We sell radio-controlled toy excavators online and want a powered two-jaw grab as an add-on that replaces the bucket. Most of our returns on powered tools are stripped gears and parcel damage.

1. Volume is 50,000 a year. Landed cost should be no more than 6 euros each.
2. It hangs on the excavator's stick and tilt link. Their ends are 12.7 mm wide, rounded to a 4 mm radius, and take two 3 mm cross pins 20 mm apart.
3. The excavator supplies 7.4 V, reversible, at up to 1 A. Its socket takes a right-angle 3.5 x 1.35 mm barrel plug, 9.5 mm long. The lead needs at least 80 mm of free length. The excavator cannot sense jaw position or limit the current.
4. It must pick up 100 g and keep hold when the button is released.
5. The tips open to at least 60 mm. A full stroke takes less than one second.
6. Limits without the lead: 130 mm wide with the jaws open, 60 mm deep, 120 mm from pin line to tips, 110 g.
7. A child can turn the grab by hand about its upright axis, at least 80 degrees each way. It stays where it is set, and the lead must not wind up.
8. Running against a stone or an end stop, or forcing the jaws by hand, must not break the drive. A jaw tip should take the 70 N pull of a toy abuse test.
9. It is used dry, in sand and gravel. Loose sand should fall out of the jaws.
10. It must survive a 1 m drop in its parcel. Our returns desk must be able to open and close it with a cross-head screwdriver.
11. It should look like a working demolition tool, with two flat areas on the front for artwork that changes by edition.

# The design

**What the jaws must deliver**

Holding 100 g takes 0.98 N. At a friction of 0.3, two tips must each press with 0.98 / (2 x 0.3) = 1.6 N. The tips lie 54 mm from their pivots, so both jaws together need about 180 N mm. I rate the drive at 300 N mm, or about 2.7 N at each open tip.

The harder cases come from children: jaws run against a stop, jaws forced by hand, and a 70 N pull at a tip. With no current limit in the excavator, the grab must protect itself.

**One motor for two jaws**

A motor for each jaw would put two 20.1 mm cans in a drum 46 mm wide inside. It would add 17 g and a second gear train, and nothing would keep the jaws in step. The cost aim also speaks against it.

One motor can drive both jaws through meshing toothed sectors. With the pivots 59 mm apart, each sector needs a 29.5 mm radius, and the rims would sweep the space where the gears stand. I use a cross link instead. It runs from a crank pin above the right pivot to a pin below the left one, so the jaws turn opposite ways. It passes through a slot in the frame's floor.

The price is a short lever. With the jaws open, the link acts about 6 mm from each pivot. If the left jaw alone is blocked, the link carries 360 / 6 = 60 N. Play of 0.36 mm along the link leaves the left jaw loose by 0.36 / 6, or 3.4 degrees. I keep the eye clearances to 0.08 mm for that reason.

The link is die-cast zinc. When the left jaw is forced past its open end, the link lands on that jaw's hub. A 70 N pull at the tip then puts 70 x 54 / 23 = 164 N on the left eye, 21.5 mm out from the hub. That makes 164 x 21.5 / 32 = 110 MPa in the link's section of about 7 x 5.2 mm. Acetal yields at roughly 65 MPa, zinc at about 200. The eye itself sees only 164 / 19, or about 9 MPa. Its 2 mm pin bends between the jaw's lugs at 82 x 3.2 / 0.785, or about 330 MPa. That is too near the yield of plain headed steel, so this pin is tempered bolt steel.

The size 130 motor stands upright in the drum. Lying across the frame, it would take 36.7 mm with shaft and tail boss, in the space that the link and gears need.

**Holding without current, slipping under force**

A single-start worm drives a 24-tooth wheel. Two 3:1 spur pairs and a 4:1 pinion and sector follow, 864:1 in all. At 10,000 rpm the jaw turns 69 degrees a second, so its 40 degree stroke takes 0.6 s without load. Without the two middle pairs the jaw would be nine times faster and far too weak.

The worm's lead angle is 4.8 degrees. It holds the jaws unpowered as long as tooth friction stays above about 0.08, and on that ground I fit no brake.

At stall I estimate that the motor could put 1 N m on the jaws. A current-limiting board would add cost, so I fit a wrap spring between worm and jaws. Its 0.7 mm wire is coiled to a 6.9 mm bore and grips a 7.4 mm drum. Whichever way the gear turns, it pushes the end that unwinds the spring. It slips at about 36 N mm, which gives 36 x 12 x 0.82, or about 354 N mm at the jaw, taken as 360. The slipping pinion's tooth then carries 36 / 2.5 = 14 N. A jaw forced by hand loads the sector's teeth most, with 36 x 12 / 0.82 / 16 = 33 N. The acetal pinion there sees about 33 / (5 x 0.8 x 0.3) = 28 MPa.

**Gears and sand**

The gears run on three fixed 2 mm stainless axles in a closed ABS case. Acetal meshes with PA6 or zinc throughout, so unlike materials rub. The clutch pinion is die-cast zinc, because a plastic drum would creep under the spring.

Sector and link swing in an open bay. A wall and a shield part it from the case, and only the output pinion reaches through, behind a 10.3 mm collar. Sand can still reach the sector and that pinion.

**Jaws, pivots and the open stop**

Each jaw is an ABS scoop with 1.4 mm walls on two arms and a 10 mm hub. Rows of 2.2 mm slots in its back let sand out. They run along the mould's opening direction and need no slides of their own.

When open, two heels on the right hub land on the frame's floor, 8 mm from the pivot. A pull of 30 N at the tip puts 30 x 54 / 8, or about 200 N, on that stop and on the pivot pin. The 3 mm pins are therefore tempered bolt steel, and the floor is 2.6 mm thick there.

**Shells, swivel and mount**

Two ABS shells with 1.3 mm walls meet on the centre plane. That lets the mount's flange, the gear case and the lead's bush be laid in before closing. The nine bolt heads on each shell are moulded, which gives the working look for no extra parts. Film labels carry the artwork, so a new edition needs no mould change.

The mount turns in a groove between the shells. A 29 x 2 mm O-ring under its flange is squeezed to 1.6 mm and holds the setting by friction. A tab meets a block in each shell after 90 degrees, so the lead cannot wind up.

**Lead and wiring**

The two-core lead leaves the drum at the seam. A bush moulded on it is trapped between the shells and takes the pull. Inside, the cores pass behind the gear case to the motor's tags, where a 100 nF capacitor quiets the brushes.

**How the pieces are made**

At 50,000 a year the twelve plastic pieces are injection moulded, with about 1 degree of draft on the large ones. Link and clutch pinion are die-cast zinc. Pivot, mount, crank and link pins are cold headed. The axles are cut from drawn wire, the clutch spring is coiled, and the labels are die cut from PET film. Motor, O-ring, E-clips, capacitor, lead and screws are bought. All five screws are the same 2.2 x 6.5 mm.

**Assembly and repair**

The gearbox is built first, on its front half, and closed with two screws. The sector is pressed into the right jaw, and the link is pinned into the left. The front shell lies on its face with the pivot pins standing up. Gearbox, jaws, mount and bush drop over or beside them, then the rear shell closes with three screws. Labels and mount pins follow.

For repair, the same three screws free the rear shell, and the jaws slide off their pins.

**Check against the brief**

- Cost: not costed; the landed cost must be worked out against 6 euros before release. One motor, no board, moulded bolt heads and one screw size serve it.
- Mounting and plug: met. The gap between the cheeks is at least 12.9 mm for 12.7 mm ends, the 3 mm pins stand 20 mm apart, and the barrel is 9.5 mm long.
- Lead: met, about 95 mm free of the 80 asked.
- Current: missed on reversing. Stall draws 0.9 A, within the 1 A, but reversing at full speed can briefly draw about twice that, 1.8 A. A weaker winding or a resistor that brings the peak to 0.96 A also cuts the stall torque at the jaws from 1 N m to about 0.53, against the 0.36 at which the clutch slips, and slows the loaded stroke. The choice between them, and the stroke time it leaves, must be worked out, and the peak tested under 1 A, before release. The model doesn't have this change yet.
- Lifting 100 g: met by calculation, 2 x 0.3 x 2.7 = 1.6 N against 0.98 N. At a drum friction of 0.05 and the loosest spring fit, the clutch still passes about 230 N mm, for 1.2 N. Smooth objects will hold less.
- Holding unpowered: to be tested, since grease lowers the worm's friction. If the jaws creep open, the worm needs a larger diameter, for a smaller lead angle.
- Opening: met, about 72 mm at the tips, and over 65 mm with the left jaw's play against it; 60 is needed.
- Stroke time: met without load, 0.6 s against one second. At rated torque the present motor takes about 0.58 / (1 - 0.3 / 1) = 0.8 s.
- Size: met, about 115 mm wide with play, 52 mm deep and 106 mm from pins to tips, within 130, 60 and 120.
- Mass: estimated at 92 to 104 g, under 110 g; to be weighed with the stronger arms, which add to it.
- Swivel: range met, 90 degrees each way for 80. The holding friction, estimated at 0.3 N m, is to be tested.
- Drive protection: to be tested. The clutch covers the stroke, but its slip torque varies with grease and with spring and drum sizes. A left jaw forced past its open end is stopped by the link, which lands on that jaw's hub. With 30 N at the tip, the link's left eye then carries 30 x 54 / 23, or about 70 N.
- 70 N at a tip: missed. The two arms are about 4.2 x 6.7 mm each, and 70 x 52 / 63 gives 58 MPa, above ABS's yield of roughly 40. By that sum a central pull reaches yield at about 48 N. I expect first yield at 20 to 30 N, since corners raise the stress and a pull at one end of the edge loads one arm more. Before release the arms must get 70 / 20 = 3.5 times their bending strength. The open stop and pivot pin, at 70 x 54 / 8 = 473 N, must be worked out for the same pull instead of 30 N. Each jaw's tip must then take 70 N in a test. The model doesn't have these changes yet: it still has the weak arms described here.
- Sand: grains up to 2 mm fall through the 2.2 mm slots. Wear of the exposed sector, pinion and link eyes is to be tested.
- Parcel drop: to be tested from 1 m, once the parcel and its padding are designed.
- Screwdriver repair: met, three cross-head screws open the shells and two the gear case.
- Look and artwork: met, with two recessed label areas.

design.py (build123d, millimetres) builds the pieces and their assembly, and ends with product, the parts list, where each made piece names the folder of its shop programs. Its other words: bodies: what moves as one, the first standing still; joins: how the copies of a body hold; joints: a tree, each at 0 in the pose drawn; stops: copies that meet at the end of a range; loops: pins that close a linkage; couples: gears, screws, belts and cables; cables: drawn only; order: each copy with the way it comes from, and how far; show: about six seconds of the product at work; stands: false if it is held, hung or bolted down; mounted: what a wall, door or bench holds; part_of: the larger machine; carries: the load of its use; yearly: how many are made in a year; spec: the ratings, loads, sizes and flows of such a product; drives: what moves each axis; tools: tool points with their payload; tolerances: datums, sizes and fits that matter, by piece. Part 1 of 2:

FILE: design.py
"""Powered two-jaw grab for a radio-controlled toy excavator.

Shells, gear case, gears and link are drawn flat: x across the jaws, y up from the line between the jaw pivots, z out of the front.
A half that lies at the back has side = REAR: its z points out of the back, and its x is reversed.
"""

from functools import cache
from math import acos, atan2, cos, degrees, hypot, pi, radians, sin, tan

from build123d import *


FRONT, REAR = 1, -1
DRAFT = 1
LEAN = tan(radians(DRAFT))
CORE_LEAN = tan(radians(0.6))
ON_BASE = (Align.CENTER, Align.CENTER, Align.MIN)


def polar(origin, radius, angle):
    return origin[0] + radius * cos(radians(angle)), origin[1] + radius * sin(radians(angle))


# Axes
PIVOT_X = 29.5
PIVOT_HEIGHT = 60
PIVOT_D, PIVOT_LENGTH, PIVOT_PLAY = 3, 43.5, 0.1
JAW_OPEN, JAW_SHUT = -2, 38
SWIVEL_RANGE = 90

# Frame
FRAME_HALF = 22.5
FRAME_WALL = 1.3
INSIDE_HALF = FRAME_HALF - FRAME_WALL
FRAME_TOP, FRAME_BOTTOM = 21.5, -7
FRAME_SIDE = [(15.5, FRAME_BOTTOM), (PIVOT_X, -4.1), (32.5, 3), (21.2, FRAME_TOP)]
FRAME_CORNER, FRAME_EDGE = 2, 0.4
SLOPE_FOOT, SLOPE_HEAD = FRAME_SIDE[2:]
SLOPE_ANGLE = degrees(atan2(SLOPE_HEAD[1] - SLOPE_FOOT[1], SLOPE_HEAD[0] - SLOPE_FOOT[0]))
SLOPE_OFFSET = (SLOPE_FOOT[0] - PIVOT_X) * sin(radians(SLOPE_ANGLE)) - SLOPE_FOOT[1] * cos(radians(SLOPE_ANGLE))
EAR_R, EAR_INSIDE = 5.1, 17.8
FLOOR_END, SLOPE_END = 3.8, 4.8
SLOT_LEFT, SLOT_RIGHT = -23.6, 16.5
SLOT_DEPTH = {FRONT: 1.5, REAR: 6.5}
BOLT_R, BOLT_HEIGHT, BOLT_EDGE = 2.3, 0.7, 0.25
BOLTS = [(0, -3.8)] + [(way * x, y) for x, y in [(12, -3.8), (22.5, -2.2), (26, 7.7), (21, 15.2)] for way in (1, -1)]
PIVOT_HEAD_D, PIVOT_HEAD_HEIGHT, PIVOT_SINK = 5.4, 1.3, 0.7
FLOOR_FOOT, FLOOR_HEAD = FRAME_SIDE[:2]
FLOOR_RISE = (FLOOR_HEAD[1] - FLOOR_FOOT[1]) / (FLOOR_HEAD[0] - FLOOR_FOOT[0])
STOP_FLOOR, STOP_FROM = 2.6, 12.6  # the opening stop: a thicker floor between a gusset and the right ear
GUSSET, GUSSET_X, GUSSET_TOP = 1.2, 19.5, -0.8
NICHE, NICHE_FROM, NICHE_TO, NICHE_DEPTH = 0.25, 10, 18, 7.2  # room for the sector under the slope

# Drum
DRUM_R, DRUM_WALL = 24.5, 1.3
DRUM_BASE, DRUM_TOP, DRUM_FLAT, DRUM_EDGE = 15, 48, 22, 0.8
DECK_SLOPE = tan(radians(3))
RIB_WIDTH, RIB_BOTTOM, CREST_FACE = 26.6, 21, 23
PAD_WIDTH, PAD_BOTTOM, PAD_TOP, PAD_FACE, PAD_BEVEL = 31.6, 28, 46.6, 23.4, 2
LIP, LIP_HEIGHT, LIP_BOTTOM, LIP_TOPS = 0.5, 0.8, 20, {-1: 40, 1: 31}

# Labels
FILM, FILM_SINK, FILM_GAP = 0.3, 0.2, 0.3
LABEL_SIDE, LABEL_CORNER = [(13.2, 29.3), (13.2, 43.7)], 1.2
PANEL_SIDE, PANEL_CORNER = [(15.2, 0.2), (24.9, 2.2), (14.7, 18.9)], 1

# Swivel and mount
NECK_R, NECK_PLAY, MOUNT_WALL = 16, 0.15, 1.3
FLANGE_R, FLANGE_BOTTOM, DECK_UNDER = 18.8, 44.9, 46.9
RING_BORE, CORD, CORD_SQUEEZED = 29, 2, 1.6  # O-ring 29 x 2, NBR of 50 Shore A, greased: it holds about 0.3 N m
GLAND_R, GLAND_WIDTH, GLAND_DEPTH, GLAND_WALL = 15, 2.6, 1.2, 1.2  # the ring is stretched 3% onto the gland's inner wall, and fills it to 75%
RING_R = GLAND_R + CORD / 2
SHELF, SHELF_R, SHELF_TOP = 1.2, 14, FLANGE_BOTTOM - CORD_SQUEEZED
RAMP, RAMP_LENGTH = 0.5, 1.3  # at the shelf's rim and at the seam: it lifts the ring onto the shelf
TAB_WIDTH, TAB_REACH, TAB_STOP, TAB_STOP_BOTTOM = 4, 20.5, 3, 45.3  # the tab meets a block in the middle of each shell, where it pushes along the seam and cannot pry it open
CHEEK_GAP, CHEEK, CHEEK_R = 13, 2, 3.3
SCALLOP_R, SCALLOP_DEPTH = 7, 5.5  # in each cheek, between the pins
MOUNT_PIN_X, MOUNT_PIN_Z, MOUNT_PIN_D = 10, 51.5, 3
MOUNT_HEAD_D, MOUNT_HEAD_HEIGHT, MOUNT_PIN_LENGTH = 4.6, 1, 19.5
CLIP_GROOVE_D, CLIP_GROOVE, CLIP_D, CLIP = 2.3, 0.65, 6, 0.6  # DIN 6799 2.3
CLIP_AT = CHEEK_GAP + 2 * CHEEK + 0.6

# Jaws: x outward and y up from the pivot, standing open
JAW_HALF, JAW_WALL = 25.6, 1.4
JAW_PULL = 20
JAW_MOUTH, JAW_SHOULDER, JAW_KNEE = (9.4, -5.5), (21.4, -2.3), (13.8, -16.8)
JAW_LIP, JAW_TIP, JAW_HEEL = (4.4, -50.7), (4.4, -53.7), (6.1, -53.9)
JAW_CROWN, JAW_BACK_R = (29.4, -13.4), 15
JAW_KNEE_R, JAW_CORNER = 5, 0.4
BLADE_ROOT, BLADE_INSIDE = 24, (9.7, -41.9)  # the back thickens from this far below the crown, to clear the groove
JAW_GROOVE = [(15.6, -38.8), (12, -41.2), (11, -43), (12.8, -45)]
ARM_OUTLINE = [(0, -4.9), (7, -4.8), (10, -6.9), (20, -4), (20, -3.2), (12.2, 1.7), (0, 2.1)]
ARM_INSIDE, ARM_OUTSIDE, ARM_BLEND, ARM_FILLET = 13, 17.4, 5, 1.6
HUB_R, HUB_PLAY, COLLAR_D, COLLAR_HALF = 5, 0.4, 7.5, 17.6
STOP_HEEL, STOP_HEEL_TIP, STOP_HEEL_ROOT = 8, 2.2, (-2.8, 4)
ROOF, ROOF_FROM = 3.2, 13.5  # the scoop's roof is thicker from each arm to its flange
SOCKET_HALF, SOCKET_FLOOR = 2.7, 2.9
HUB_POCKET_HALF, HUB_POCKETS = 2.4, [(-12.4, -7.1), (-5.6, -0.2), (8.1, 12.4)]
GRILLE_SLOT, GRILLE_FIRST, GRILLE_PITCH, GRILLE_COUNT = 2.2, 10.2, 3.8, 4
GRILLE_ROWS = [(-20.5, -13, 21), (-28.5, -22.3, 21), (-37, -30.3, 15)]  # lower end, upper end, reach along the mould's pull
GRILLE_CORE = 15
RUN_PLAY = 0.2

# Link
LINK_FRONT, LINK_WIDTH, EYE_R = 1, 7, 2.4
LINK_STEP = 0.4  # the rear half of its underside stands proud by this
LINK_PIN_D, LINK_PIN_LENGTH = 2, 50.4  # from flange to flange; its tip shows in the front one
LINK_HEAD_D, LINK_HEAD, LINK_HEAD_SEAT, LINK_TIP_PRESS = 3.6, 0.8, 25.1, 0.03
LINK_NECK_D, LINK_NECK = 2.4, 2.2  # knurled, under the head; a pad inside the rear flange takes its whole length
CRANK_PIN_D, CRANK_PIN_LENGTH = 2.5, 12.5
EYE_PLAY, LUG_HOLE_PLAY = 0.08, 0.05  # kept small: open, the link works on a lever of 6 mm
LEFT_PIN = (21.5, -10.8)
CRANK_R, CRANK_ANGLE = 12.5, 161
LEFT_EYE = (-PIVOT_X - LEFT_PIN[0], LEFT_PIN[1])
RIGHT_EYE = polar((PIVOT_X, 0), CRANK_R, CRANK_ANGLE)
LINK_UNDER, LINK_OVER = [(-45, -11.5), (8.5, -9.5)], [(6.5, -5.7), (-44, -6.5)]
LINK_BEND_OUT, LINK_BEND_IN = 15, 24
LINK_SADDLE = [(-26.7, -6.2), (-28.7, -5.5), (-30.3, -5.5), (-33.5, -6.3)]  # lands on the left hub when that jaw is forced open
LINK_GROOVES = [((-46.5, -9.3), (-3, -7.8)), ((-1.2, -7.6), (3.4, -7)), ((5.2, -6.4), (9.2, -4.2)), ((10.8, -3), (15.2, 1.2))]  # webs tie the bend
LINK_GROOVE_WIDTH, LINK_GROOVE_DEPTH = 1.6, 5.5
LUG, LUG_R, LUG_PLAY, LUG_NOTCH = 2.3, 3.2, 0.3, 14
LUG_FACES = (-LINK_FRONT - LUG_PLAY, LINK_WIDTH - LINK_FRONT + LUG_PLAY)

# Gear train, 864 to 1
FINE, COARSE = 0.5, 0.8
PINION_TEETH, WHEEL_TEETH, WORM_WHEEL_TEETH, SECTOR_TEETH, SECTOR_COUNT = 10, 30, 24, 40, 6
PRESSURE_ANGLE, SHIFT, PINION_ADDENDUM, WHEEL_ADDENDUM, DEDENDUM = 20, 0.4, 0.95, 1.05, 1.25
PINION_THINNING, WHEEL_THINNING, WORM_WHEEL_THINNING = 0.05, 0.15, 0.08  # backlash, in modules
PINION_ROOT, WHEEL_ROOT, SECTOR_ROOT = 0.3, 0.65, 0.4  # root radii, in modules; the wheels' slim teeth stand on an all but full round
SECTOR_TOP_TOOTH = 151
AXLE_D, AXLE_LENGTH, GEAR_BORE = 2, 25.5, 2.1
OUTPUT_ANGLE, CLUTCH_ANGLE, WHEEL_ANGLE = 155, 143, 238
OUTPUT_AXLE = polar((PIVOT_X, 0), COARSE * (PINION_TEETH + SECTOR_TEETH) / 2, OUTPUT_ANGLE)
CLUTCH_AXLE = polar(OUTPUT_AXLE, FINE * (PINION_TEETH + WHEEL_TEETH) / 2, CLUTCH_ANGLE)
WHEEL_AXLE = polar(CLUTCH_AXLE, FINE * (PINION_TEETH + WHEEL_TEETH) / 2, WHEEL_ANGLE)
AXLES = [WHEEL_AXLE, CLUTCH_AXLE, OUTPUT_AXLE]
WORM_R, WORM_LENGTH, WORM_PITCH = 3, 10, pi * FINE
GEAR_FRONT, END_PLAY = 17.6, 0.15
WORM_WHEEL_WIDTH, WHEEL_HUB_R, WHEEL_PINION_WIDTH = 2.4, 3.3, 3
WHEEL_MOUTH_D, WHEEL_MOUTH = 2.3, 1.7  # between its two mouths the worm wheel's bore is straight
COMPOUND_FRONT, COMPOUND_WIDTH, COMPOUND_POCKET, WEB_DEPTH = 11.3, 3.1, (2.5, 5.3), 1.6
SEAL_D, SEAL, SEAL_GAP, OUTPUT_WIDTH = 10.3, 1.5, 0.1, 5.4  # a collar between wheel and pinion stops the hole in the case
OUTPUT_BACK = COMPOUND_FRONT - COMPOUND_WIDTH - SEAL - OUTPUT_WIDTH
SECTOR_BACK, SECTOR_WIDTH, SECTOR_WEB, SECTOR_NECK_R = 1.5, 5, 2.5, 1.2
SECTOR_POCKET = [(-6.8, -2.1), (-6.8, -0.4), (-9, 1.7), (-13.2, 1.3), (-12.9, -2.8)]

# Slip clutch
# A wrap spring grips the pinion's drum. Either way round, the gear pushes the tang that unwinds it, so it slides without a click
# at the wire's own bending moment, 39 N mm, of which 73% is reached at a friction of 0.05 and 93% at 0.1. It cannot lock.
CLUTCH_WIDTH, CLUTCH_WEB, CLUTCH_HUB_D, CLUTCH_HUB = 2.2, 1.3, 4.2, 2.4
CUP_D, CUP_BORE, CUP_DEPTH = 12.6, 9.5, 4.2
GATE_WELL_X, GATE_WELL_D, GATE_WELL = -3.1, 1.6, 0.5  # the gear's face runs close to the case, so its gate lies sunk
SLIP_D, SLIP_LENGTH, SLIP_LEAD_IN, SLIP_RECESS_D, SLIP_RECESS = 7.4, 3.9, 0.35, 4.7, 2.6
SLIP_FLANGE_D, SLIP_FLANGE, CLUTCH_PINION_WIDTH = 9, 0.7, 3.8
SLIP_FRONT = GEAR_FRONT - CLUTCH_WEB
CLUTCH_BACK = SLIP_FRONT - SLIP_LENGTH - SLIP_FLANGE - CLUTCH_PINION_WIDTH
SPRING_WIRE, SPRING_FREE_BORE, SPRING_COILS, SPRING_PITCH = 0.7, 6.9, 4, 0.75
SPRING_BORE_BAND, SLIP_BAND = 0.05, 0.04  # plus or minus, on free bore and drum: their difference sets the slip torque, so both are gauged
SPRING_BITE = 0.03  # the coils are drawn this far into the drum that they grip
SPRING_R = (SLIP_D + SPRING_WIRE) / 2 - SPRING_BITE
SPRING_SPREAD, TANG_BEND, TANG, TANG_PLAY = 45, 1, 0.8, 0.3  # the coil runs on by the spread, then each end turns outward
SPRING_RISE = (SPRING_COILS + SPRING_SPREAD / 360) * SPRING_PITCH
RATED_TORQUE, SLIP_TORQUE = 300, 360  # N mm at the jaw, after two stages at 82%: 2.7 and 3.2 N at each open tip

# Motor, size 130
MOTOR_D, MOTOR_FLATS, MOTOR_LENGTH, SHAFT_D, SHAFT_OUT = 20.1, 15.1, 25, 2, 9.4
NOSE_D, NOSE, TAIL_D, TAIL = 6.15, 1.7, 10, 2.3
MOTOR_X = WHEEL_AXLE[0] - FINE * WORM_WHEEL_TEETH / 2 - WORM_R
MOTOR_FACE = 13
WORM_BOTTOM = MOTOR_FACE - NOSE - 0.3 - WORM_LENGTH
TAG_X, TAG_UP, TAG_WIDTH, TAG, TAG_REACH = 4.5, 22.5, 2, 0.3, 12
CAPACITOR_D, CAPACITOR, CAPACITOR_DROP, CAPACITOR_WIRE, CAPACITOR_BACK = 4.5, 2, 6, 0.5, 10.4

# Gear case
CASE_WALL, MOTOR_PLAY, MOTOR_END_PLAY = 1.1, 0.1, 0.15
POD_HALF = MOTOR_FLATS / 2 + MOTOR_PLAY
CASE_DEPTH = {FRONT: 17.8, REAR: 4}
CHAMBER = [((-5.8, -1.1), 2), ((19.9, -1.1), 8.4), ((19.9, 12.8), 8.4), ((6.3, 23), 8.4), ((-5.8, 23), 8.4)]
WORM_BOX = [((-15, -1.1), 2), ((0, -1.1), 0), ((0, 11.5), 0), ((-15, 11.5), 0.8)]
BAY_R, BAY_REACH, BAY_WALL = 5.1, 20, 1.2  # sector and link swing in a bay outside the case
SHIELD_BACK = 6.8
SHIELD_FRONT = SHIELD_BACK + CASE_WALL
BRACKET = 1.4  # behind the output pinion, for the end of its axle
TAG_WINDOW, TAG_WINDOW_FROM = 3, 5
PIP_D, PIP_BOSS_D, PIP_HEIGHT, AXLE_SEAT, AXLE_SEAT_D = 4.1, 6.1, 2, 2, 2.02
AXLE_BOSS_D = {FRONT: (3.9, 3.9, 3.9), REAR: (4.2, 4.5, 3.9)}
CASE_SCREWS = [(-18.8, 9.3), (3.8, 27.1)]
CASE_LUGS = [[((-21.6, 6.6), 2.7), ((-15.4, 6.6), 0), ((-15.4, 12.4), 0), ((-21.6, 12.4), 0)], [((-0.4, 22), 0), ((6.6, 22), 0), ((6.6, 29.9), 2.7), ((-0.4, 29.9), 0)]]
CASE_LUG_DEPTH = {FRONT: 6.2, REAR: 2}
CASE_SOCKETS = {FRONT: AXLES, REAR: [WHEEL_AXLE, OUTPUT_AXLE]}
SPIGOT_D, SPIGOT = 3.6, 0.9

# Screws and their bosses
SCREW_D, SCREW_LENGTH, SCREW_HEAD_D, SCREW_HEAD = 2.2, 6.5, 4.2, 1.83
PILOT_D, CLEARANCE_D = 1.75, 2.4
SHELL_SCREWS = {(-20.7, 3): 20.7, (7.5, 33): 21.3, (17.3, 25.2): 14.4}  # place: bottom of its pilot hole
BOSS_D, BOSS_TIP, TUBE_D, TUBE_LAP, WELL_D, WELL_FLOOR = 4.4, 8, 6.6, 1, 4.6, 1.5
FIT = 0.1
PRESS, PRESS_ABS = 0.08, 0.05  # on the plain shank, in acetal or PA6 and in ABS; the knurl stands 0.15 larger still
ROOT_R = 0.5

# Lead and plug
LEAD_D, CORE_D, LEAD_HEIGHT, LEAD_DROOP = 2.4, 1, 37, 30
CORE_GAP, CORE_HEIGHT, CORE_TURN_X, CORE_STRAIGHT_X = 1.1, 40.2, 13, 3
LEAD_PATH = [((40, 24.4), 0, (0.77, 0, -0.64)), ((62.3, 2.8), 4, (0.65, -0.25, -0.72)), ((76.5, -19.5), 7, (0.45, 0, -0.89))]  # point, forward, heading
BUSH_D, BUSH_NECK_D, BUSH_STEPS = 6.4, 4.6, (21, 22.2, 23.6, 24.4)
BARREL_D, BARREL_BORE, BARREL_LENGTH, BARREL_TIP = 3.5, 1.35, 9.5, 1.5  # DC plug 3.5 x 1.35
PLUG_D, PLUG_LENGTH, PLUG_NECK, RELIEF_D, RELIEF_LENGTH = 8.8, 16.4, 9, 7.4, 4.2
RELIEF_GROOVE, PLUG_HEEL, PLUG_BLEND = 0.3, 3.2, 3
PLUG_CORNER, PLUG_WAY, PLUG_TAIL_WAY = (93, 0, 16.4), (-21.5, -1.5, -15.5), (-7, -4, 10.5)


# ---------------------------------------------------------------- shared sketches and bodies


def both_sides(points):
    """A closed outline from its right half, bottom to top."""
    return points + [(-x, y) for x, y in reversed(points)]


def on_side(side, points):
    return [(side * x, y) for x, y in points]


def outline(corners):
    """A face from (corner, radius) pairs."""
    with BuildSketch() as sketch:
        Polygon(*[corner for corner, _ in corners], align=None)
        for corner, radius in corners:
            if radius:
                fillet(sketch.vertices().sort_by_distance((*corner, 0))[0], radius)
    face = sketch.face()
    return face if face.normal_at().Z > 0 else -face


def rectangle(low, high, radius=0.0):
    (x0, x1), (y0, y1) = sorted((low[0], high[0])), sorted((low[1], high[1]))
    return outline([(corner, radius) for corner in [(x0, y0), (x1, y0), (x1, y1), (x0, y1)]])


def grown(face, amount):
    wire = face.outer_wire().offset_2d(amount, kind=Kind.INTERSECTION)
    result = Face(wire)
    return result if result.normal_at().Z > 0 else -result


def drafted(face, top, base=0.0, edge=0.0):
    """A prism that has the given face at z = top, its edge rounded, and widens by the draft down to z = base."""
    with BuildPart() as prism:
        extrude(Pos(0, 0, base) * grown(face, (top - base) * LEAN), amount=top - base, taper=DRAFT)
        if edge:
            fillet(prism.faces().sort_by(Axis.Z)[-1].edges(), edge)
    return prism.part


def tapered(face, height):
    """A prism that has the given face on the seam and narrows by the draft."""
    with BuildPart() as prism:
        extrude(face, amount=height, taper=DRAFT)
    return prism.part


def rib(face, tip, root):
    """A prism that has the given face at z = tip and widens by the draft up to z = root."""
    return drafted(face, -tip, -root).mirror(Plane.XY)


def post(at, d, tip, root, lean=LEAN):
    """A round boss or core pin along z: d across at z = tip, wider by its draft at z = root."""
    wide = d / 2 + abs(root - tip) * lean
    with BuildPart() as cone:
        with Locations((*at, min(tip, root))):
            Cone(*((d / 2, wide) if tip < root else (wide, d / 2)), abs(root - tip), align=ON_BASE)
    return cone.part


def bore(at, d, start, end):
    with BuildPart() as rod:
        with Locations((*at, min(start, end))):
            Cylinder(d / 2, abs(end - start), align=ON_BASE)
    return rod.part


def lead_in(at, d, mouth, way, size=0.3):
    """The chamfer at the mouth of a hole that runs from z = mouth the given way."""
    return post(at, d, mouth + way * size, mouth, lean=1)


def turned(profile, axis=Axis.Z, plane=Plane.XZ):
    """A body of revolution from (radius, height) points."""
    with BuildPart() as body:
        with BuildSketch(plane):
            Polygon(*profile, align=None)
        revolve(axis=axis)
    return body.part


# ---------------------------------------------------------------- shells


def frame_outline():
    corners = both_sides(FRAME_SIDE)
    with BuildSketch() as sketch:
        add(outline([(c, FRAME_CORNER if c[1] in (FRAME_TOP, FRAME_BOTTOM) else 0) for c in corners]))
        with Locations((PIVOT_X, 0), (-PIVOT_X, 0)):
            Circle(EAR_R)
        fillet([v for v in sketch.vertices() if abs(hypot(abs(v.X) - PIVOT_X, v.Y) - EAR_R) < 0.01 and abs(v.Y) > 1], FRAME_CORNER)
    return sketch.face()


def over_floor(x, up):
    """A point over the rising right part of the frame's underside."""
    return x, FLOOR_FOOT[1] + (x - FLOOR_FOOT[0]) * FLOOR_RISE + up


def label_outline():
    return outline([(corner, LABEL_CORNER) for corner in both_sides(LABEL_SIDE)])


def panel_outline():
    return outline([(corner, PANEL_CORNER) for corner in both_sides(PANEL_SIDE)])


def deck_top(radius):
    return DRUM_TOP + (DRUM_R - radius) * DECK_SLOPE


def deck_under(radius):
    return DECK_UNDER - (radius - NECK_R) * DECK_SLOPE


def shelf_top(radius):
    return SHELF_TOP + (radius - RING_R) * DECK_SLOPE


def pad(inset, top, base):
    """The pad that carries the upper label, bevelled at both sides; with an inset, its hollow."""
    half = PAD_WIDTH / 2 - inset
    with BuildPart() as block:
        add(drafted(rectangle((-half, PAD_BOTTOM + inset), (half, top)), PAD_FACE - inset, base))
        chamfer(block.edges().group_by(Axis.Z)[-1].filter_by(Axis.Y), PAD_BEVEL - inset / 2)
    return block.part


@cache
def shell_skin(side):
    """The outside of a shell as one solid: frame, drum, pads and bolt heads, with its recesses and screw wells."""
    with BuildPart() as drum:
        add(turned([(0, DRUM_BASE), (DRUM_R, DRUM_BASE), (DRUM_R, DRUM_TOP + 2), (0, DRUM_TOP + 2)], Axis.Y, Plane.XY))
        split(bisect_by=Plane.XY.offset(DRUM_FLAT), keep=Keep.BOTTOM)
        add(drafted(rectangle((-RIB_WIDTH / 2, PAD_TOP - 1), (RIB_WIDTH / 2, DRUM_TOP + 2)), CREST_FACE, NECK_R))
        crown = DRUM_R + 4
        add(turned([(0, deck_top(0)), (crown, deck_top(crown)), (crown, DRUM_TOP + 4), (0, DRUM_TOP + 4)], Axis.Y, Plane.XY), mode=Mode.SUBTRACT)
        fillet([e for e in drum.edges() if e.bounding_box().min.Y > DRUM_TOP - 1 and e.bounding_box().size.Y < 0.5], DRUM_EDGE)
        split(bisect_by=Plane.XY)
    with BuildPart() as bolt:
        with BuildSketch():
            RegularPolygon(BOLT_R, 6)
        extrude(amount=BOLT_HEIGHT, taper=5)
        fillet(bolt.edges().group_by(Axis.Z)[-1], BOLT_EDGE)
    with BuildPart() as skin:
        add(drafted(frame_outline(), FRAME_HALF, edge=FRAME_EDGE))
        add(drum.part)
        add([pad(0, PAD_TOP, NECK_R), drafted(rectangle((-RIB_WIDTH / 2, RIB_BOTTOM), (RIB_WIDTH / 2, PAD_BOTTOM + 1)), PAD_FACE, NECK_R)])
        with Locations(*[(x, y, FRAME_HALF) for x, y in BOLTS]):
            add(bolt.part)
        if side == FRONT:
            extrude(Pos(0, 0, PAD_FACE - FILM_SINK) * grown(label_outline(), FILM_GAP), amount=FILM_SINK, mode=Mode.SUBTRACT)
            extrude(Pos(0, 0, FRAME_HALF - FILM_SINK) * grown(panel_outline(), FILM_GAP), amount=FILM_SINK, mode=Mode.SUBTRACT)
            for x in (PIVOT_X, -PIVOT_X):
                add(bore((x, 0), PIVOT_HEAD_D + 2 * RUN_PLAY, FRAME_HALF - PIVOT_SINK, FRAME_HALF), mode=Mode.SUBTRACT)
                add(lead_in((x, 0), PIVOT_D - PRESS_ABS, FRAME_HALF - PIVOT_SINK, -1), mode=Mode.SUBTRACT)
        else:
            for at in on_side(side, SHELL_SCREWS):
                add(screw_well(at), mode=Mode.SUBTRACT)
    return skin.part


def screw_well(at):
    return post(at, WELL_D, WELL_FLOOR - BOSS_TIP, PAD_FACE + 1, lean=CORE_LEAN)


def shell_room(side):
    """The hollow of a shell, with the groove for the mount and the bosses that stand in it."""
    inner, neck = DRUM_R - DRUM_WALL, NECK_R + NECK_PLAY
    rim = shelf_top(SHELF_R) - SHELF
    drum = [(0, DRUM_BASE + 0.5), (inner, DRUM_BASE + 0.5), (inner, rim - (inner - SHELF_R) * DECK_SLOPE), (SHELF_R, rim), (SHELF_R, shelf_top(SHELF_R) - RAMP + 0.1),
            *[(r, shelf_top(r)) for r in (SHELF_R + RAMP_LENGTH, inner)], (inner, deck_under(inner)), (neck, deck_under(neck)), (neck, DRUM_TOP + 2), (0, DRUM_TOP + 2)]
    floor = grown(outline([(corner, 0) for corner in both_sides(FRAME_SIDE)]), -FRAME_WALL + (FRAME_HALF - INSIDE_HALF) * LEAN)
    with BuildPart() as room:
        add(turned(drum, Axis.Y, Plane.XY))
        split(bisect_by=Plane.XY.offset(INSIDE_HALF), keep=Keep.BOTTOM)
        split(bisect_by=Plane.XY)
        add(drafted(floor, INSIDE_HALF, edge=ROOT_R))
        add([post((x, 0), 2 * HUB_R, EAR_INSIDE - 1, FRAME_HALF) for x in (PIVOT_X, -PIVOT_X)], mode=Mode.SUBTRACT)
        add(pad(DRUM_WALL, rim - 1, 0))
        pad_half, rib_half = PAD_WIDTH / 2 - DRUM_WALL, RIB_WIDTH / 2 - FRAME_WALL
        add(drafted(rectangle((-rib_half, DRUM_BASE), (rib_half, PAD_BOTTOM + 2 * DRUM_WALL)), INSIDE_HALF))
        add(drafted(rectangle((-rib_half + 0.2, RIB_BOTTOM + FRAME_WALL), (rib_half - 0.2, PAD_BOTTOM + 3 * DRUM_WALL)), PAD_FACE - DRUM_WALL))
        add(drafted(rectangle((-pad_half, SHELF_TOP + 0.9), (pad_half, PAD_TOP - DRUM_WALL)), INSIDE_HALF, NECK_R))
        with BuildSketch(Plane.YZ):
            Polygon((SHELF_TOP - RAMP, 0), (SHELF_TOP + RAMP, 0), (SHELF_TOP + RAMP, 2 * RAMP_LENGTH), align=None)
        extrude(amount=FLANGE_R, both=True)
        socket_tip = CASE_DEPTH[side] + CASE_WALL
        for at in on_side(side, CASE_SOCKETS[side]):
            add(post(at, PIP_BOSS_D, socket_tip, PAD_FACE, CORE_LEAN), mode=Mode.SUBTRACT)
        for at in on_side(side, SHELL_SCREWS):
            add(post(at, BOSS_D, BOSS_TIP, PAD_FACE) if side == FRONT else post(at, TUBE_D, -BOSS_TIP - TUBE_LAP, PAD_FACE, lean=CORE_LEAN), mode=Mode.SUBTRACT)
        seat = [over_floor(x, up) for x, up in [(GUSSET_X, 0), (PIVOT_X, 0), (PIVOT_X, STOP_FLOOR), (GUSSET_X, STOP_FLOOR)]]
        gusset = rectangle((side * (GUSSET_X - GUSSET / 2), FRAME_BOTTOM), (side * (GUSSET_X + GUSSET / 2), GUSSET_TOP), 0.3)
        add([rib(face, STOP_FROM, FRAME_HALF) for face in (gusset, outline([(c, 0) for c in on_side(side, seat)]))], mode=Mode.SUBTRACT)
        bush_seat = rectangle((side * (BUSH_STEPS[1] + FIT), LEAD_HEIGHT - BUSH_D / 2 - 1), (side * DRUM_R, SHELF_TOP - SHELF / 2))
        add(rib(bush_seat, 0, BUSH_D), mode=Mode.SUBTRACT)
        block = rectangle((-side * TAB_WIDTH / 2, TAB_STOP_BOTTOM), (-side * (TAB_WIDTH / 2 + TAB_STOP), DRUM_TOP))
        add(rib(block, FLANGE_R + 0.4, FRAME_HALF), mode=Mode.SUBTRACT)
    return room.part


def hub_window():
    """The opening in the right corner of the frame, in which a jaw's hub turns."""
    end = polar((PIVOT_X, 0), SLOPE_END, SLOPE_ANGLE)
    reach = 2 * EAR_R
    with BuildSketch() as sketch:
        Polygon((PIVOT_X - FLOOR_END, -reach), (PIVOT_X + reach, -reach), polar(end, reach, SLOPE_ANGLE - 90), end, (PIVOT_X - FLOOR_END, 0), align=None)
        with Locations((PIVOT_X, 0)):
            Circle(HUB_R + HUB_PLAY)
    return drafted(sketch.face(), EAR_INSIDE)


def bush_profile(play=0.0):
    """(x, radius) along the lead's bush."""
    inside, neck_from, neck_to, outside = BUSH_STEPS
    flange, neck = BUSH_D / 2 + play, BUSH_NECK_D / 2 + play
    return [(inside, 0), (outside + 10 * play, 0), (outside + 10 * play, flange), (neck_to - play / 2, flange), (neck_to - play / 2, neck), (neck_from, neck), (neck_from, flange), (inside, flange)]


def shell(side):
    with BuildPart() as half:
        add(shell_skin(side))
        add(shell_room(side), mode=Mode.SUBTRACT)
        window = hub_window()
        add([window, window.mirror(Plane.YZ)], mode=Mode.SUBTRACT)
        add(drafted(rectangle((side * SLOT_LEFT, FRAME_BOTTOM - 1), (side * SLOT_RIGHT, FRAME_SIDE[1][1] + FRAME_WALL)), SLOT_DEPTH[side]), mode=Mode.SUBTRACT)
        add(Pos(0, LEAD_HEIGHT) * turned(on_side(side, bush_profile(FIT / 2)), Axis.X, Plane.XY), mode=Mode.SUBTRACT)
        socket_tip = CASE_DEPTH[side] + CASE_WALL
        for at in on_side(side, CASE_SOCKETS[side]):
            narrow = PIP_D + FIT + 2 * CORE_LEAN * (socket_tip + PIP_HEIGHT - INSIDE_HALF)
            add([post(at, narrow, INSIDE_HALF, socket_tip, CORE_LEAN), lead_in(at, PIP_D + FIT, socket_tip, 1)], mode=Mode.SUBTRACT)
    return half.part


def lips(side, play=0.0):
    inner = DRUM_R - DRUM_WALL
    return [rectangle((side * way * (inner - 10 * play), LIP_BOTTOM - play), (side * way * (inner + LIP + play), top + play)) for way, top in LIP_TOPS.items()]


@cache
def make_front_shell():
    with BuildPart() as front:
        add(shell(FRONT))
        extrude(lips(FRONT, FIT), amount=LIP_HEIGHT + FIT, mode=Mode.SUBTRACT)
        for at, bottom in SHELL_SCREWS.items():
            narrow = PILOT_D - 2 * CORE_LEAN * (bottom - BOSS_TIP - SCREW_LENGTH / 2)
            add([post(at, narrow, bottom, BOSS_TIP, CORE_LEAN), lead_in(at, PILOT_D, BOSS_TIP, 1, 0.2)], mode=Mode.SUBTRACT)
        for x in (PIVOT_X, -PIVOT_X):
            add(bore((x, 0), PIVOT_D - PRESS_ABS, EAR_INSIDE, FRAME_HALF), mode=Mode.SUBTRACT)
        reach = SLOPE_OFFSET - FRAME_WALL + NICHE
        niche = Pos(PIVOT_X, 0) * Rot(0, 0, SLOPE_ANGLE) * rectangle((NICHE_FROM, 0), (NICHE_TO, -reach - (FRAME_HALF - NICHE_DEPTH) * LEAN))
        add(drafted(niche, NICHE_DEPTH), mode=Mode.SUBTRACT)
    return front.part


@cache
def make_rear_shell():
    with BuildPart() as rear:
        add(shell(REAR))
        extrude(lips(REAR), amount=-LIP_HEIGHT)
        tip = -BOSS_TIP - TUBE_LAP
        for at in on_side(REAR, SHELL_SCREWS):
            add(post(at, TUBE_D, tip, 0, lean=CORE_LEAN))
            add([screw_well(at), bore(at, CLEARANCE_D, tip, 0), post(at, BOSS_D + FIT, -BOSS_TIP, tip, lean=0.07)], mode=Mode.SUBTRACT)
        for x in (PIVOT_X, -PIVOT_X):
            add([post((x, 0), PIVOT_D + FIT, FRAME_HALF, EAR_INSIDE, CORE_LEAN), lead_in((x, 0), PIVOT_D + FIT, EAR_INSIDE, 1, 0.4)], mode=Mode.SUBTRACT)
    return rear.part


def make_upper_label():
    with BuildPart() as label:
        extrude(label_outline(), amount=FILM)
    return label.part


def make_lower_label():
    with BuildPart() as label:
        extrude(panel_outline(), amount=FILM)
    return label.part


# ---------------------------------------------------------------- mount


@cache
def make_mount():
    """Its origin lies on the swivel axis, at the height of the jaw pivots. Two lips under the flange form the ring's gland."""
    top, inner = deck_top(NECK_R), NECK_R - MOUNT_WALL
    floor, lips_end = FLANGE_BOTTOM + MOUNT_WALL, FLANGE_BOTTOM - GLAND_DEPTH
    gland_in, gland_out = GLAND_R - GLAND_WALL, GLAND_R + GLAND_WIDTH
    with BuildPart() as mount:
        add(turned([(0, FLANGE_BOTTOM), (gland_in, FLANGE_BOTTOM), (gland_in + 0.1, lips_end), (GLAND_R - 0.2, lips_end), (GLAND_R, lips_end + 0.2), (GLAND_R, FLANGE_BOTTOM),
                    (gland_out, FLANGE_BOTTOM), (gland_out + 0.1, lips_end), (FLANGE_R - 0.1, lips_end), (FLANGE_R, FLANGE_BOTTOM),
                    (FLANGE_R, deck_under(FLANGE_R) - RAMP), (FLANGE_R - RAMP, deck_under(FLANGE_R - RAMP)), (NECK_R, DECK_UNDER),
                    (NECK_R, top - 0.3), (NECK_R - 0.3, top), (inner + 0.1, top), (inner, floor), (0, floor)]))
        extrude(Pos(0, 0, FLANGE_BOTTOM) * rectangle((FLANGE_R - 1, -TAB_WIDTH / 2), (TAB_REACH, TAB_WIDTH / 2), 0.3), amount=deck_under(TAB_REACH) - FLANGE_BOTTOM - 0.2)
        with BuildPart() as cheek:
            length, crest = MOUNT_PIN_X + CHEEK_R, MOUNT_PIN_Z + CHEEK_R
            add(drafted(rectangle((-length, CHEEK_GAP / 2 + 0.1), (length, CHEEK_GAP / 2 + CHEEK)), crest, floor - 0.5))
            fillet(cheek.edges().group_by(Axis.Z)[-1].filter_by(Axis.Y), CHEEK_R)
            with Locations(Location((0, 0, crest - SCALLOP_DEPTH + SCALLOP_R), (90, 0, 0))):
                Cylinder(SCALLOP_R, 2 * NECK_R, mode=Mode.SUBTRACT)
            mirror(about=Plane.XZ)
        with Locations(*[Location((x, 0, MOUNT_PIN_Z), (90, 0, 0)) for x in (MOUNT_PIN_X, -MOUNT_PIN_X)]):
            Cylinder((MOUNT_PIN_D + RUN_PLAY) / 2, CHEEK_GAP + 4 * CHEEK, mode=Mode.SUBTRACT)
    return mount.part


def make_friction_ring():
    with BuildPart() as ring:
        Torus(RING_R, CORD / 2)
    return ring.part


def make_mount_pin():
    r, groove = MOUNT_PIN_D / 2, CLIP_GROOVE_D / 2
    with BuildPart() as pin:
        add(turned([(0, -MOUNT_PIN_LENGTH), (r - 0.3, -MOUNT_PIN_LENGTH), (r, 0.3 - MOUNT_PIN_LENGTH), (r, -CLIP_AT - CLIP_GROOVE), (groove, -CLIP_AT - CLIP_GROOVE), (groove, -CLIP_AT),
                    (r, -CLIP_AT), (r, 0), (MOUNT_HEAD_D / 2, 0), (MOUNT_HEAD_D / 2, MOUNT_HEAD_HEIGHT), (0, MOUNT_HEAD_HEIGHT)]))
        fillet(pin.edges().sort_by(Axis.Z)[-1], 0.4)
    return pin.part


def make_e_clip():  # its three lobes are drawn as one seat
    with BuildPart() as clip:
        with BuildSketch():
            Circle(CLIP_D / 2)
            Circle(CLIP_GROOVE_D / 2, mode=Mode.SUBTRACT)
            Polygon((0, -0.95), (CLIP_D / 2, -1.2), (CLIP_D / 2, 1.2), (0, 0.95), align=None, mode=Mode.SUBTRACT)
        extrude(amount=CLIP)
    return clip.part


# ---------------------------------------------------------------- jaws: the mould opens along x, and z runs along the pivot

AS_OPEN = Rot(0, 0, -JAW_PULL)


def jaw_point(point):
    x, y, *_ = point
    return polar((0, 0), hypot(x, y), degrees(atan2(y, x)) - JAW_PULL)


def slab(low, high, lean):
    """All between z = low and z = high at x = 0; it thins toward +x by lean on each face."""
    reach = 70
    with BuildPart() as body:
        with BuildSketch(Plane.XZ):
            Polygon((-reach / 2, low - lean * reach / 2), (reach / 2, low + lean * reach / 2), (reach / 2, high - lean * reach / 2), (-reach / 2, high + lean * reach / 2), align=None)
        extrude(amount=reach, both=True)
    return body.part


def along_pull(face, start, end):
    """A drafted core along +x; the face lies in (y, z) and is the core's section at x = end."""
    return Plane.YZ * drafted(face, end, start)


def arm_outline():
    return AS_OPEN * outline([(corner, ARM_BLEND if corner in (ARM_OUTLINE[1], ARM_OUTLINE[5]) else 0) for corner in ARM_OUTLINE])


def arm_fillets():
    """Each arm runs out into the roof of the scoop, toward the flange."""
    mouth, shoulder = Vector(*jaw_point(JAW_MOUTH)), Vector(*jaw_point(JAW_SHOULDER))
    foot, root = ARM_OUTSIDE + ARM_FILLET, ARM_OUTSIDE - 0.5
    with BuildPart() as fillets:
        with BuildSketch(Plane(mouth, x_dir=(0, 0, -1), z_dir=shoulder - mouth).offset(JAW_CORNER)):
            with BuildLine():
                foot_line = Polyline((root, ARM_FILLET), (root, -0.5), (foot, -0.5), (foot, -0.02))
                RadiusArc(foot_line @ 1, foot_line @ 0, 2 * ARM_FILLET)
            make_face()
        extrude(amount=(shoulder - mouth).length - JAW_CORNER)
        mirror(about=Plane.XY)
        extrude(arm_outline(), amount=JAW_HALF, both=True, mode=Mode.INTERSECT)
    return fillets.part


@cache
def jaw_skin():
    """Scoop, arms and hub as one solid."""
    side = [(JAW_MOUTH, 0), (JAW_KNEE, JAW_KNEE_R), (JAW_LIP, 0), (JAW_TIP, JAW_CORNER), (JAW_HEEL, JAW_CORNER), (JAW_CROWN, JAW_BACK_R), (JAW_SHOULDER, 1)]
    with BuildPart() as arms:
        extrude(arm_outline(), amount=JAW_HALF, both=True)
        add(slab(-ARM_INSIDE, ARM_INSIDE, -LEAN), mode=Mode.SUBTRACT)
        Cylinder(HUB_R, 2 * JAW_HALF)
        add(slab(-ARM_OUTSIDE, ARM_OUTSIDE, LEAN), mode=Mode.INTERSECT)
        add(slab(-ARM_OUTSIDE, ARM_OUTSIDE, -LEAN), mode=Mode.INTERSECT)
        Cylinder(COLLAR_D / 2, 2 * COLLAR_HALF)
    with BuildPart() as skin:
        extrude(AS_OPEN * outline(side), amount=JAW_HALF + 1, both=True)
        add(slab(-JAW_HALF, JAW_HALF, LEAN), mode=Mode.INTERSECT)
        extrude(AS_OPEN * outline([(corner, 0.8 if corner in JAW_GROOVE[1:3] else 0) for corner in JAW_GROOVE]), amount=JAW_HALF + 1, both=True, mode=Mode.SUBTRACT)
        add([arms.part, arm_fillets()])
    return skin.part


def scoop_room():
    """The hollow of the scoop; its back thickens toward the blade."""
    (mouth, shoulder, crown), far = (Vector(*p) for p in (JAW_MOUTH, JAW_SHOULDER, JAW_CROWN)), 20
    roof, upper, lower = (shoulder - mouth).normalized(), (crown - shoulder).normalized(), (Vector(*JAW_HEEL) - crown).normalized()
    inset = lambda corner, a, b: corner + (b - a) * (JAW_WALL / abs(a.cross(b).Z))
    shoulder, crown = inset(shoulder, roof, upper), inset(crown, upper, lower)
    ends = [shoulder - roof * far, shoulder, crown, crown + lower * BLADE_ROOT, Vector(*BLADE_INSIDE), Vector(*JAW_LIP), Vector(*JAW_LIP) - Vector(far / 2, 0)]
    with BuildPart() as room:
        extrude(AS_OPEN * outline([((p.X, p.Y), r) for p, r in zip(ends, (0, 0.6, JAW_BACK_R - JAW_WALL, JAW_BACK_R, JAW_BACK_R, 0, 0))]), amount=JAW_HALF, both=True)
        add(slab(JAW_WALL - JAW_HALF, JAW_HALF - JAW_WALL, LEAN), mode=Mode.INTERSECT)
        with BuildPart(mode=Mode.SUBTRACT):
            down = Vector(roof.Y, -roof.X) * ROOF
            strip = [mouth - roof * far, mouth + roof * far, mouth + roof * far + down, mouth - roof * far + down]
            extrude(AS_OPEN * outline([((p.X, p.Y), 0) for p in strip]), amount=JAW_HALF, both=True)
            add(slab(-ROOF_FROM, ROOF_FROM, LEAN), mode=Mode.SUBTRACT)
    return room.part


@cache
def jaw():
    """What both jaws share: the slotted scoop on its cored hub."""
    columns = [way * (GRILLE_FIRST + k * GRILLE_PITCH) for k in range(GRILLE_COUNT) for way in (1, -1)]
    with BuildPart() as part:
        add(jaw_skin())
        add(scoop_room(), mode=Mode.SUBTRACT)
        for low, high, reach in GRILLE_ROWS:
            slot = along_pull(rectangle((low, -GRILLE_SLOT / 2), (high, GRILLE_SLOT / 2)), reach - GRILLE_CORE, reach)
            with Locations(*[(0, 0, z) for z in columns]):
                add(slot, mode=Mode.SUBTRACT)
        Cylinder((PIVOT_D + PIVOT_PLAY) / 2, 2 * COLLAR_HALF, mode=Mode.SUBTRACT)
        chamfer([e for e in part.edges().filter_by(GeomType.CIRCLE) if e.radius < PIVOT_D and abs(e.center().Z) > ARM_OUTSIDE], 0.3)
        for start, end in HUB_POCKETS:
            add(along_pull(rectangle((-HUB_POCKET_HALF, start), (HUB_POCKET_HALF, end), 0.5), -HUB_R - 1, SOCKET_FLOOR), mode=Mode.SUBTRACT)
    return part.part


def hub_socket():
    return along_pull(rectangle((-SOCKET_HALF, SECTOR_BACK - FIT / 2), (SOCKET_HALF, SECTOR_BACK + SECTOR_WIDTH + FIT / 2)), -HUB_R - 1, SOCKET_FLOOR)


def stop_heels():
    """Each arm runs on past the hub; at JAW_OPEN its underside lies flat on the floor of the frame."""
    seat = [over_floor(x, STOP_FLOOR + (ARM_OUTSIDE - STOP_FROM) * LEAN) for x in (PIVOT_X - HUB_R / 2, PIVOT_X - STOP_HEEL)]
    root, tip = [jaw_point(Vector(x - PIVOT_X, y).rotate(Axis.Z, JAW_OPEN)) for x, y in seat]
    with BuildPart() as heels:
        extrude(outline([(root, 0), (tip, 0.3), ((tip[0], tip[1] + STOP_HEEL_TIP), 1), (STOP_HEEL_ROOT, 0)]), amount=JAW_HALF, both=True)
        add(slab(-ARM_OUTSIDE, ARM_OUTSIDE, -LEAN), mode=Mode.INTERSECT)
        add(slab(-ARM_INSIDE, ARM_INSIDE, LEAN), mode=Mode.SUBTRACT)
    return heels.part


@cache
def make_right_jaw():
    with BuildPart() as right:
        add(jaw())
        add(stop_heels())
        add(hub_socket(), mode=Mode.SUBTRACT)
    return right.part


def link_pin_holes(start):
    """From z = start the pin slides through the rear flange and both lugs; its knurled neck is pressed into the rear flange, and its tip sits tight in the front one."""
    seat, slack, end = LINK_HEAD_D / 2 + RUN_PLAY, (LINK_PIN_D + LUG_HOLE_PLAY) / 2, LUG_FACES[0] - LUG - 0.3
    grip, step = (LINK_NECK_D - PRESS_ABS) / 2, LINK_HEAD_SEAT - LINK_NECK - 1
    rear = turned([(0, start), (seat, start), (seat, LINK_HEAD_SEAT), (grip + 0.2, LINK_HEAD_SEAT), (grip, LINK_HEAD_SEAT - 0.2), (grip, step), (slack, step), (slack, end), (0, end)])
    return Pos(*jaw_point(LEFT_PIN)) * rear, bore(jaw_point(LEFT_PIN), LINK_PIN_D - LINK_TIP_PRESS, -start, 2 * JAW_WALL - JAW_HALF)


@cache
def make_left_jaw():
    """Its z points to the back. Two lugs under the roof of the scoop take the link; a pad of their outline thickens the rear flange round its pin."""
    pin = jaw_point(LEFT_PIN)
    near, far = LUG_FACES
    roof = jaw_point(JAW_SHOULDER)[1]
    with BuildPart() as lugs:
        back = pin[0] + 2 * LUG_R
        extrude(outline([((pin[0] - LUG_R, roof), 0), ((pin[0] - LUG_R, pin[1] - LUG_R), LUG_R), ((back, pin[1] - LUG_R - 0.5), 0), ((back, roof), 0)]), amount=JAW_HALF, both=True)
        for low, high in ((-JAW_HALF - 1, near - LUG), (near, far), (far + LUG, LINK_HEAD_SEAT - LINK_NECK)):
            add(Pos(pin[0], 0) * slab(low, high, LEAN), mode=Mode.SUBTRACT)
        add(scoop_room(), mode=Mode.INTERSECT)
    with BuildPart() as left:
        add(jaw())
        add(hub_socket(), mode=Mode.SUBTRACT)
        add(lugs.part)
        add(along_pull(rectangle((roof - LUG_R, near + 0.1), (roof + LUG_R, far - 0.1)), HUB_R, LUG_NOTCH), mode=Mode.SUBTRACT)
        add(list(link_pin_holes(JAW_HALF + 1)), mode=Mode.SUBTRACT)
    return left.part


def link_grooves():
    cores = []
    for start, end in LINK_GROOVES:
        middle, way = (Vector(*start) + Vector(*end)) / 2, Vector(*end) - Vector(*start)
        with BuildSketch() as groove:
            with Locations(middle):
                SlotOverall(way.length, LINK_GROOVE_WIDTH, rotation=degrees(atan2(way.Y, way.X)))
        cores.append(drafted(groove.face(), LINK_GROOVE_DEPTH))
    return cores


def link_outline(step=0.0, saddle=()):
    hook = degrees(atan2(RIGHT_EYE[1] - LINK_UNDER[1][1], RIGHT_EYE[0] - LINK_UNDER[1][0]))
    neck, bend = [(x, y - step) for x, y in LINK_UNDER]
    with BuildSketch() as side:
        add(outline([(polar(LEFT_EYE, EYE_R - 0.4, -90), 0), (polar(LEFT_EYE, EYE_R + 1.5, -15), 0), (neck, 0), (bend, LINK_BEND_OUT), (polar(RIGHT_EYE, EYE_R - 0.4, hook - 90), 0),
                     (polar(RIGHT_EYE, EYE_R - 0.4, hook + 90), 0), (LINK_OVER[0], LINK_BEND_IN), *[(corner, 1) for corner in saddle], (LINK_OVER[1], 0),
                     (polar(LEFT_EYE, EYE_R - 0.4, 110), 0)]))
        with Locations(LEFT_EYE, RIGHT_EYE):
            Circle(EYE_R)
    return side.face()


def link_eyes():
    return [(LEFT_EYE, LINK_PIN_D + EYE_PLAY), (RIGHT_EYE, CRANK_PIN_D + EYE_PLAY)]


@cache
def make_cross_link():
    """Its back lies on z = 0."""
    with BuildPart() as link:
        extrude(link_outline(), amount=LINK_WIDTH, taper=0.6)
        fillet(link.faces().sort_by(Axis.Z)[-1].edges(), FRAME_EDGE)
        extrude(link_outline(LINK_STEP, LINK_SADDLE), amount=LINK_WIDTH / 2, taper=0.6)
        add(link_grooves(), mode=Mode.SUBTRACT)
        for eye, d in link_eyes():
            add([bore(eye, d, 0, LINK_WIDTH), lead_in(eye, d, LINK_WIDTH, -1, 0.2), lead_in(eye, d, 0, 1, 0.2)], mode=Mode.SUBTRACT)
    return link.part


def make_pivot_pin():
    """The head bears on z = 0. The knurl lies under it, so that only plain shank passes through the jaw."""
    r, head = PIVOT_D / 2, PIVOT_HEAD_D / 2
    with BuildPart() as pin:
        with BuildSketch(Plane.XZ):
            with BuildLine():
                rim = Polyline((0, PIVOT_HEAD_HEIGHT), (0, -PIVOT_LENGTH), (r - 0.3, -PIVOT_LENGTH), (r, 0.5 - PIVOT_LENGTH), (r, 0), (head, 0), (head, PIVOT_SINK))
                TangentArc(rim @ 0, rim @ 1, tangent=(1, 0))
            make_face()
        revolve(axis=Axis.Z)
    return pin.part


def chamfered_rod(d, length):
    with BuildPart() as rod:
        Cylinder(d / 2, length, align=ON_BASE)
        chamfer(rod.edges().filter_by(GeomType.CIRCLE), 0.2)
    return rod.part

def make_crank_pin():
    return chamfered_rod(CRANK_PIN_D, CRANK_PIN_LENGTH)


def link_pin_profile():
    r, neck, head = LINK_PIN_D / 2, LINK_NECK_D / 2, LINK_HEAD_D / 2
    return [(0, -LINK_PIN_LENGTH), (r - 0.15, -LINK_PIN_LENGTH), (r, 0.3 - LINK_PIN_LENGTH), (r, -LINK_NECK - 0.4), (neck, -LINK_NECK), (neck, 0),
            (head, 0), (head, LINK_HEAD - 0.3), (head - 0.3, LINK_HEAD), (0, LINK_HEAD)]


def make_link_pin():
    """The head bears on z = 0, with the knurled neck under it."""
    return turned(link_pin_profile())


# ---------------------------------------------------------------- gear train


def make_axle():
    return chamfered_rod(AXLE_D, AXLE_LENGTH)


def tooth(module, teeth, shift, thinning, addendum, dedendum=DEDENDUM):
    """One involute tooth along +x, and the radius of its root; thinning, addendum and dedendum in modules."""
    pitch, angle = module * teeth / 2, radians(PRESSURE_ANGLE)
    base, root, tip = pitch * cos(angle), pitch - module * (dedendum - shift), pitch + module * (addendum + shift)
    involute = lambda a: tan(a) - a
    half = lambda r: degrees((pi / 2 + 2 * shift * tan(angle) - thinning) / teeth + involute(angle) - involute(acos(min(base / r, 1))))
    start = max(base, root)
    radii = [start + (tip - start) * (k / 4) ** 1.5 for k in range(5)]
    with BuildSketch() as sketch:
        with BuildLine():
            lower = Spline(*[polar((0, 0), r, -half(r)) for r in radii])
            upper = Spline(*[polar((0, 0), r, half(r)) for r in reversed(radii)])
            ThreePointArc(lower @ 1, (tip, 0), upper @ 0)
            Polyline(upper @ 1, polar((0, 0), root - module / 2, half(start)), polar((0, 0), root - module / 2, -half(start)), lower @ 0)
        make_face()
    return sketch.face(), root


def tooth_ring(one, root, teeth, rounding):
    """The teeth on their root circle, each blended into it."""
    with BuildSketch() as sketch:
        Circle(root)
        with PolarLocations(0, teeth):
            add(one)
        if rounding:
            fillet([v for v in sketch.vertices() if hypot(v.X, v.Y) < root + 0.01], rounding)
    return sketch.face()


@cache
def toothed(module, teeth, shift, relief=0.0, inset=0.0):
    """A gear's outline, with a tooth along +x. Pinions have a positive shift and shortened tips; wheels give most of the backlash.
    A relief thins the flanks, in modules; an inset, in millimetres, gives draft all round."""
    thinning = PINION_THINNING if shift > 0 else WHEEL_THINNING if shift else WORM_WHEEL_THINNING
    addendum, less = PINION_ADDENDUM if shift > 0 else WHEEL_ADDENDUM if shift else 1, inset / module
    one, root = tooth(module, teeth, shift, thinning + relief + 2 * less, addendum - less, DEDENDUM + less)
    return tooth_ring(one, root, teeth, module * (PINION_ROOT if shift > 0 else WHEEL_ROOT if shift else 0))


def gear_lead_in(front):
    return lead_in((0, 0), GEAR_BORE, front, -1, 0.15)


def gear_bore(back, front):
    return [bore((0, 0), GEAR_BORE, back, front), gear_lead_in(front)]


@cache
def make_worm():
    """Right-hand, one start; its groove crosses +x at z = 0."""
    tip, root, flank = WORM_R + FINE, WORM_R - DEDENDUM * FINE, tan(radians(PRESSURE_ANGLE))
    half = lambda r: WORM_PITCH / 4 + PINION_THINNING * FINE / 2 + (r - WORM_R) * flank
    with BuildPart() as groove:
        with BuildLine():
            Helix(WORM_PITCH, WORM_PITCH, WORM_R)
        with BuildSketch(Plane.XZ):
            Polygon((root, -half(root)), (tip + 0.1, -half(tip + 0.1)), (tip + 0.1, half(tip + 0.1)), (root, half(root)), align=None)
        sweep(is_frenet=True)
    with BuildPart() as worm:
        hole = (SHAFT_D - PRESS) / 2
        add(turned([(hole, 0), (root - 0.1, 0), (tip, 0.7), (tip, WORM_LENGTH - 0.7), (root - 0.1, WORM_LENGTH), (hole + 0.3, WORM_LENGTH), (hole, WORM_LENGTH - 0.3)]))
        for turn in range(-1, int(WORM_LENGTH / WORM_PITCH) + 2):
            add(Pos(0, 0, turn * WORM_PITCH) * groove.part, mode=Mode.SUBTRACT, clean=False)
    return worm.part


def wheel_bore(mouth):
    """Half of the worm wheel's long bore, from its middle to the mouth at z = mouth."""
    middle = (GEAR_FRONT - WORM_WHEEL_WIDTH / 2) / 2
    way = 1 if mouth > middle else -1
    land = mouth - way * WHEEL_MOUTH
    return turned([(0, middle), (GEAR_BORE / 2, middle), (GEAR_BORE / 2, land), (WHEEL_MOUTH_D / 2, mouth), (0, mouth)])


@cache
def make_worm_wheel():
    """Helical wheel, hub and pinion; z = 0 is the middle of the wheel."""
    offset = WORM_WHEEL_WIDTH / 2 * WORM_PITCH / (2 * pi * WORM_R)
    twist = degrees(offset / (FINE * WORM_WHEEL_TEETH))
    with BuildPart() as wheel:
        # Each flank follows the helix on one side of the middle and runs straight on the other, so that it draws
        loft([Pos(0, 0, way * WORM_WHEEL_WIDTH / 2) * Rot(0, 0, way * twist) * toothed(FINE, WORM_WHEEL_TEETH, 0, abs(way) * offset / FINE) for way in (-1, 0, 1)], ruled=True)
        add(post((0, 0), 2 * WHEEL_HUB_R, GEAR_FRONT - WHEEL_PINION_WIDTH, WORM_WHEEL_WIDTH / 2))
        extrude(Pos(0, 0, GEAR_FRONT) * toothed(FINE, PINION_TEETH, SHIFT), amount=-WHEEL_PINION_WIDTH)
        add([wheel_bore(-WORM_WHEEL_WIDTH / 2), wheel_bore(GEAR_FRONT)], mode=Mode.SUBTRACT)
    return wheel.part


def compound_pocket():
    inner, outer = COMPOUND_POCKET
    return turned([(inner - 0.1, 0), (inner, -WEB_DEPTH), (outer, -WEB_DEPTH), (outer + 0.1, 0)])


@cache
def make_compound_gear():
    """Wheel, sealing collar and output pinion; the wheel's front lies on z = 0. The pinion's end is chamfered, as the sector slides into mesh over it."""
    back = OUTPUT_BACK - COMPOUND_FRONT
    with BuildPart() as gear:
        extrude(Pos(0, 0, back) * toothed(COARSE, PINION_TEETH, SHIFT), amount=OUTPUT_WIDTH)
        add(turned([(SEAL_D / 2 - 1.2, back), (SEAL_D / 2, back), (SEAL_D / 2, back + 0.5)]), mode=Mode.SUBTRACT)
        add(post((0, 0), SEAL_D, -COMPOUND_WIDTH - SEAL, -COMPOUND_WIDTH))
        extrude(toothed(FINE, WHEEL_TEETH, -SHIFT), amount=-COMPOUND_WIDTH)
        add([compound_pocket(), *gear_bore(back, 0)], mode=Mode.SUBTRACT)
    return gear.part


def tang_path():
    """The spring's front end, seen along its axis: where the coil ends, the centre of the bend, and both ends of the straight tang."""
    end = SPRING_SPREAD / 2
    centre = polar((0, 0), SPRING_R + TANG_BEND, end)
    start = polar(centre, TANG_BEND, end + 90)
    return polar((0, 0), SPRING_R, end), centre, start, polar(start, TANG, end)


def gate_well():
    return post((GATE_WELL_X, 0), GATE_WELL_D, -GATE_WELL, 0, lean=0.4)


@cache
def make_clutch_gear():
    """Its flat face lies on z = 0. A cup on its back shuts the spring in; the tangs lie in the cup's window, about +x."""
    *_, tip = tang_path()
    corner = polar(polar(tip, SPRING_WIRE / 2 + TANG_PLAY, SPRING_SPREAD / 2 + 90), RUN_PLAY, SPRING_SPREAD / 2)
    side = [polar(corner, reach, SPRING_SPREAD / 2) for reach in (-SPRING_R, 2 * TANG)]
    window = outline([(point, 0) for point in [*side, (CUP_D, 0), *[(x, -y) for x, y in reversed(side)]]])
    with BuildPart() as gear:
        extrude(toothed(FINE, WHEEL_TEETH, -SHIFT), amount=-CLUTCH_WIDTH)
        add(post((0, 0), CUP_D, -CLUTCH_WEB - CUP_DEPTH, -CLUTCH_WIDTH))
        add(post((0, 0), CUP_BORE, -CLUTCH_WEB, -CLUTCH_WEB - CUP_DEPTH), mode=Mode.SUBTRACT)
        with BuildPart(mode=Mode.SUBTRACT):
            extrude(Pos(0, 0, -CLUTCH_WEB) * window, amount=-CUP_DEPTH)
            add(turned([(0, -CLUTCH_WEB), (hypot(*corner), -CLUTCH_WEB), (hypot(*corner), -CLUTCH_WIDTH), (CUP_D, -CLUTCH_WIDTH), (CUP_D, -CUP_D), (0, -CUP_D)]), mode=Mode.INTERSECT)
        add(post((0, 0), CLUTCH_HUB_D, -CLUTCH_WEB - CLUTCH_HUB, -CLUTCH_WEB))
        add([*gear_bore(-CLUTCH_WEB - CLUTCH_HUB, 0), gate_well()], mode=Mode.SUBTRACT)
    return gear.part
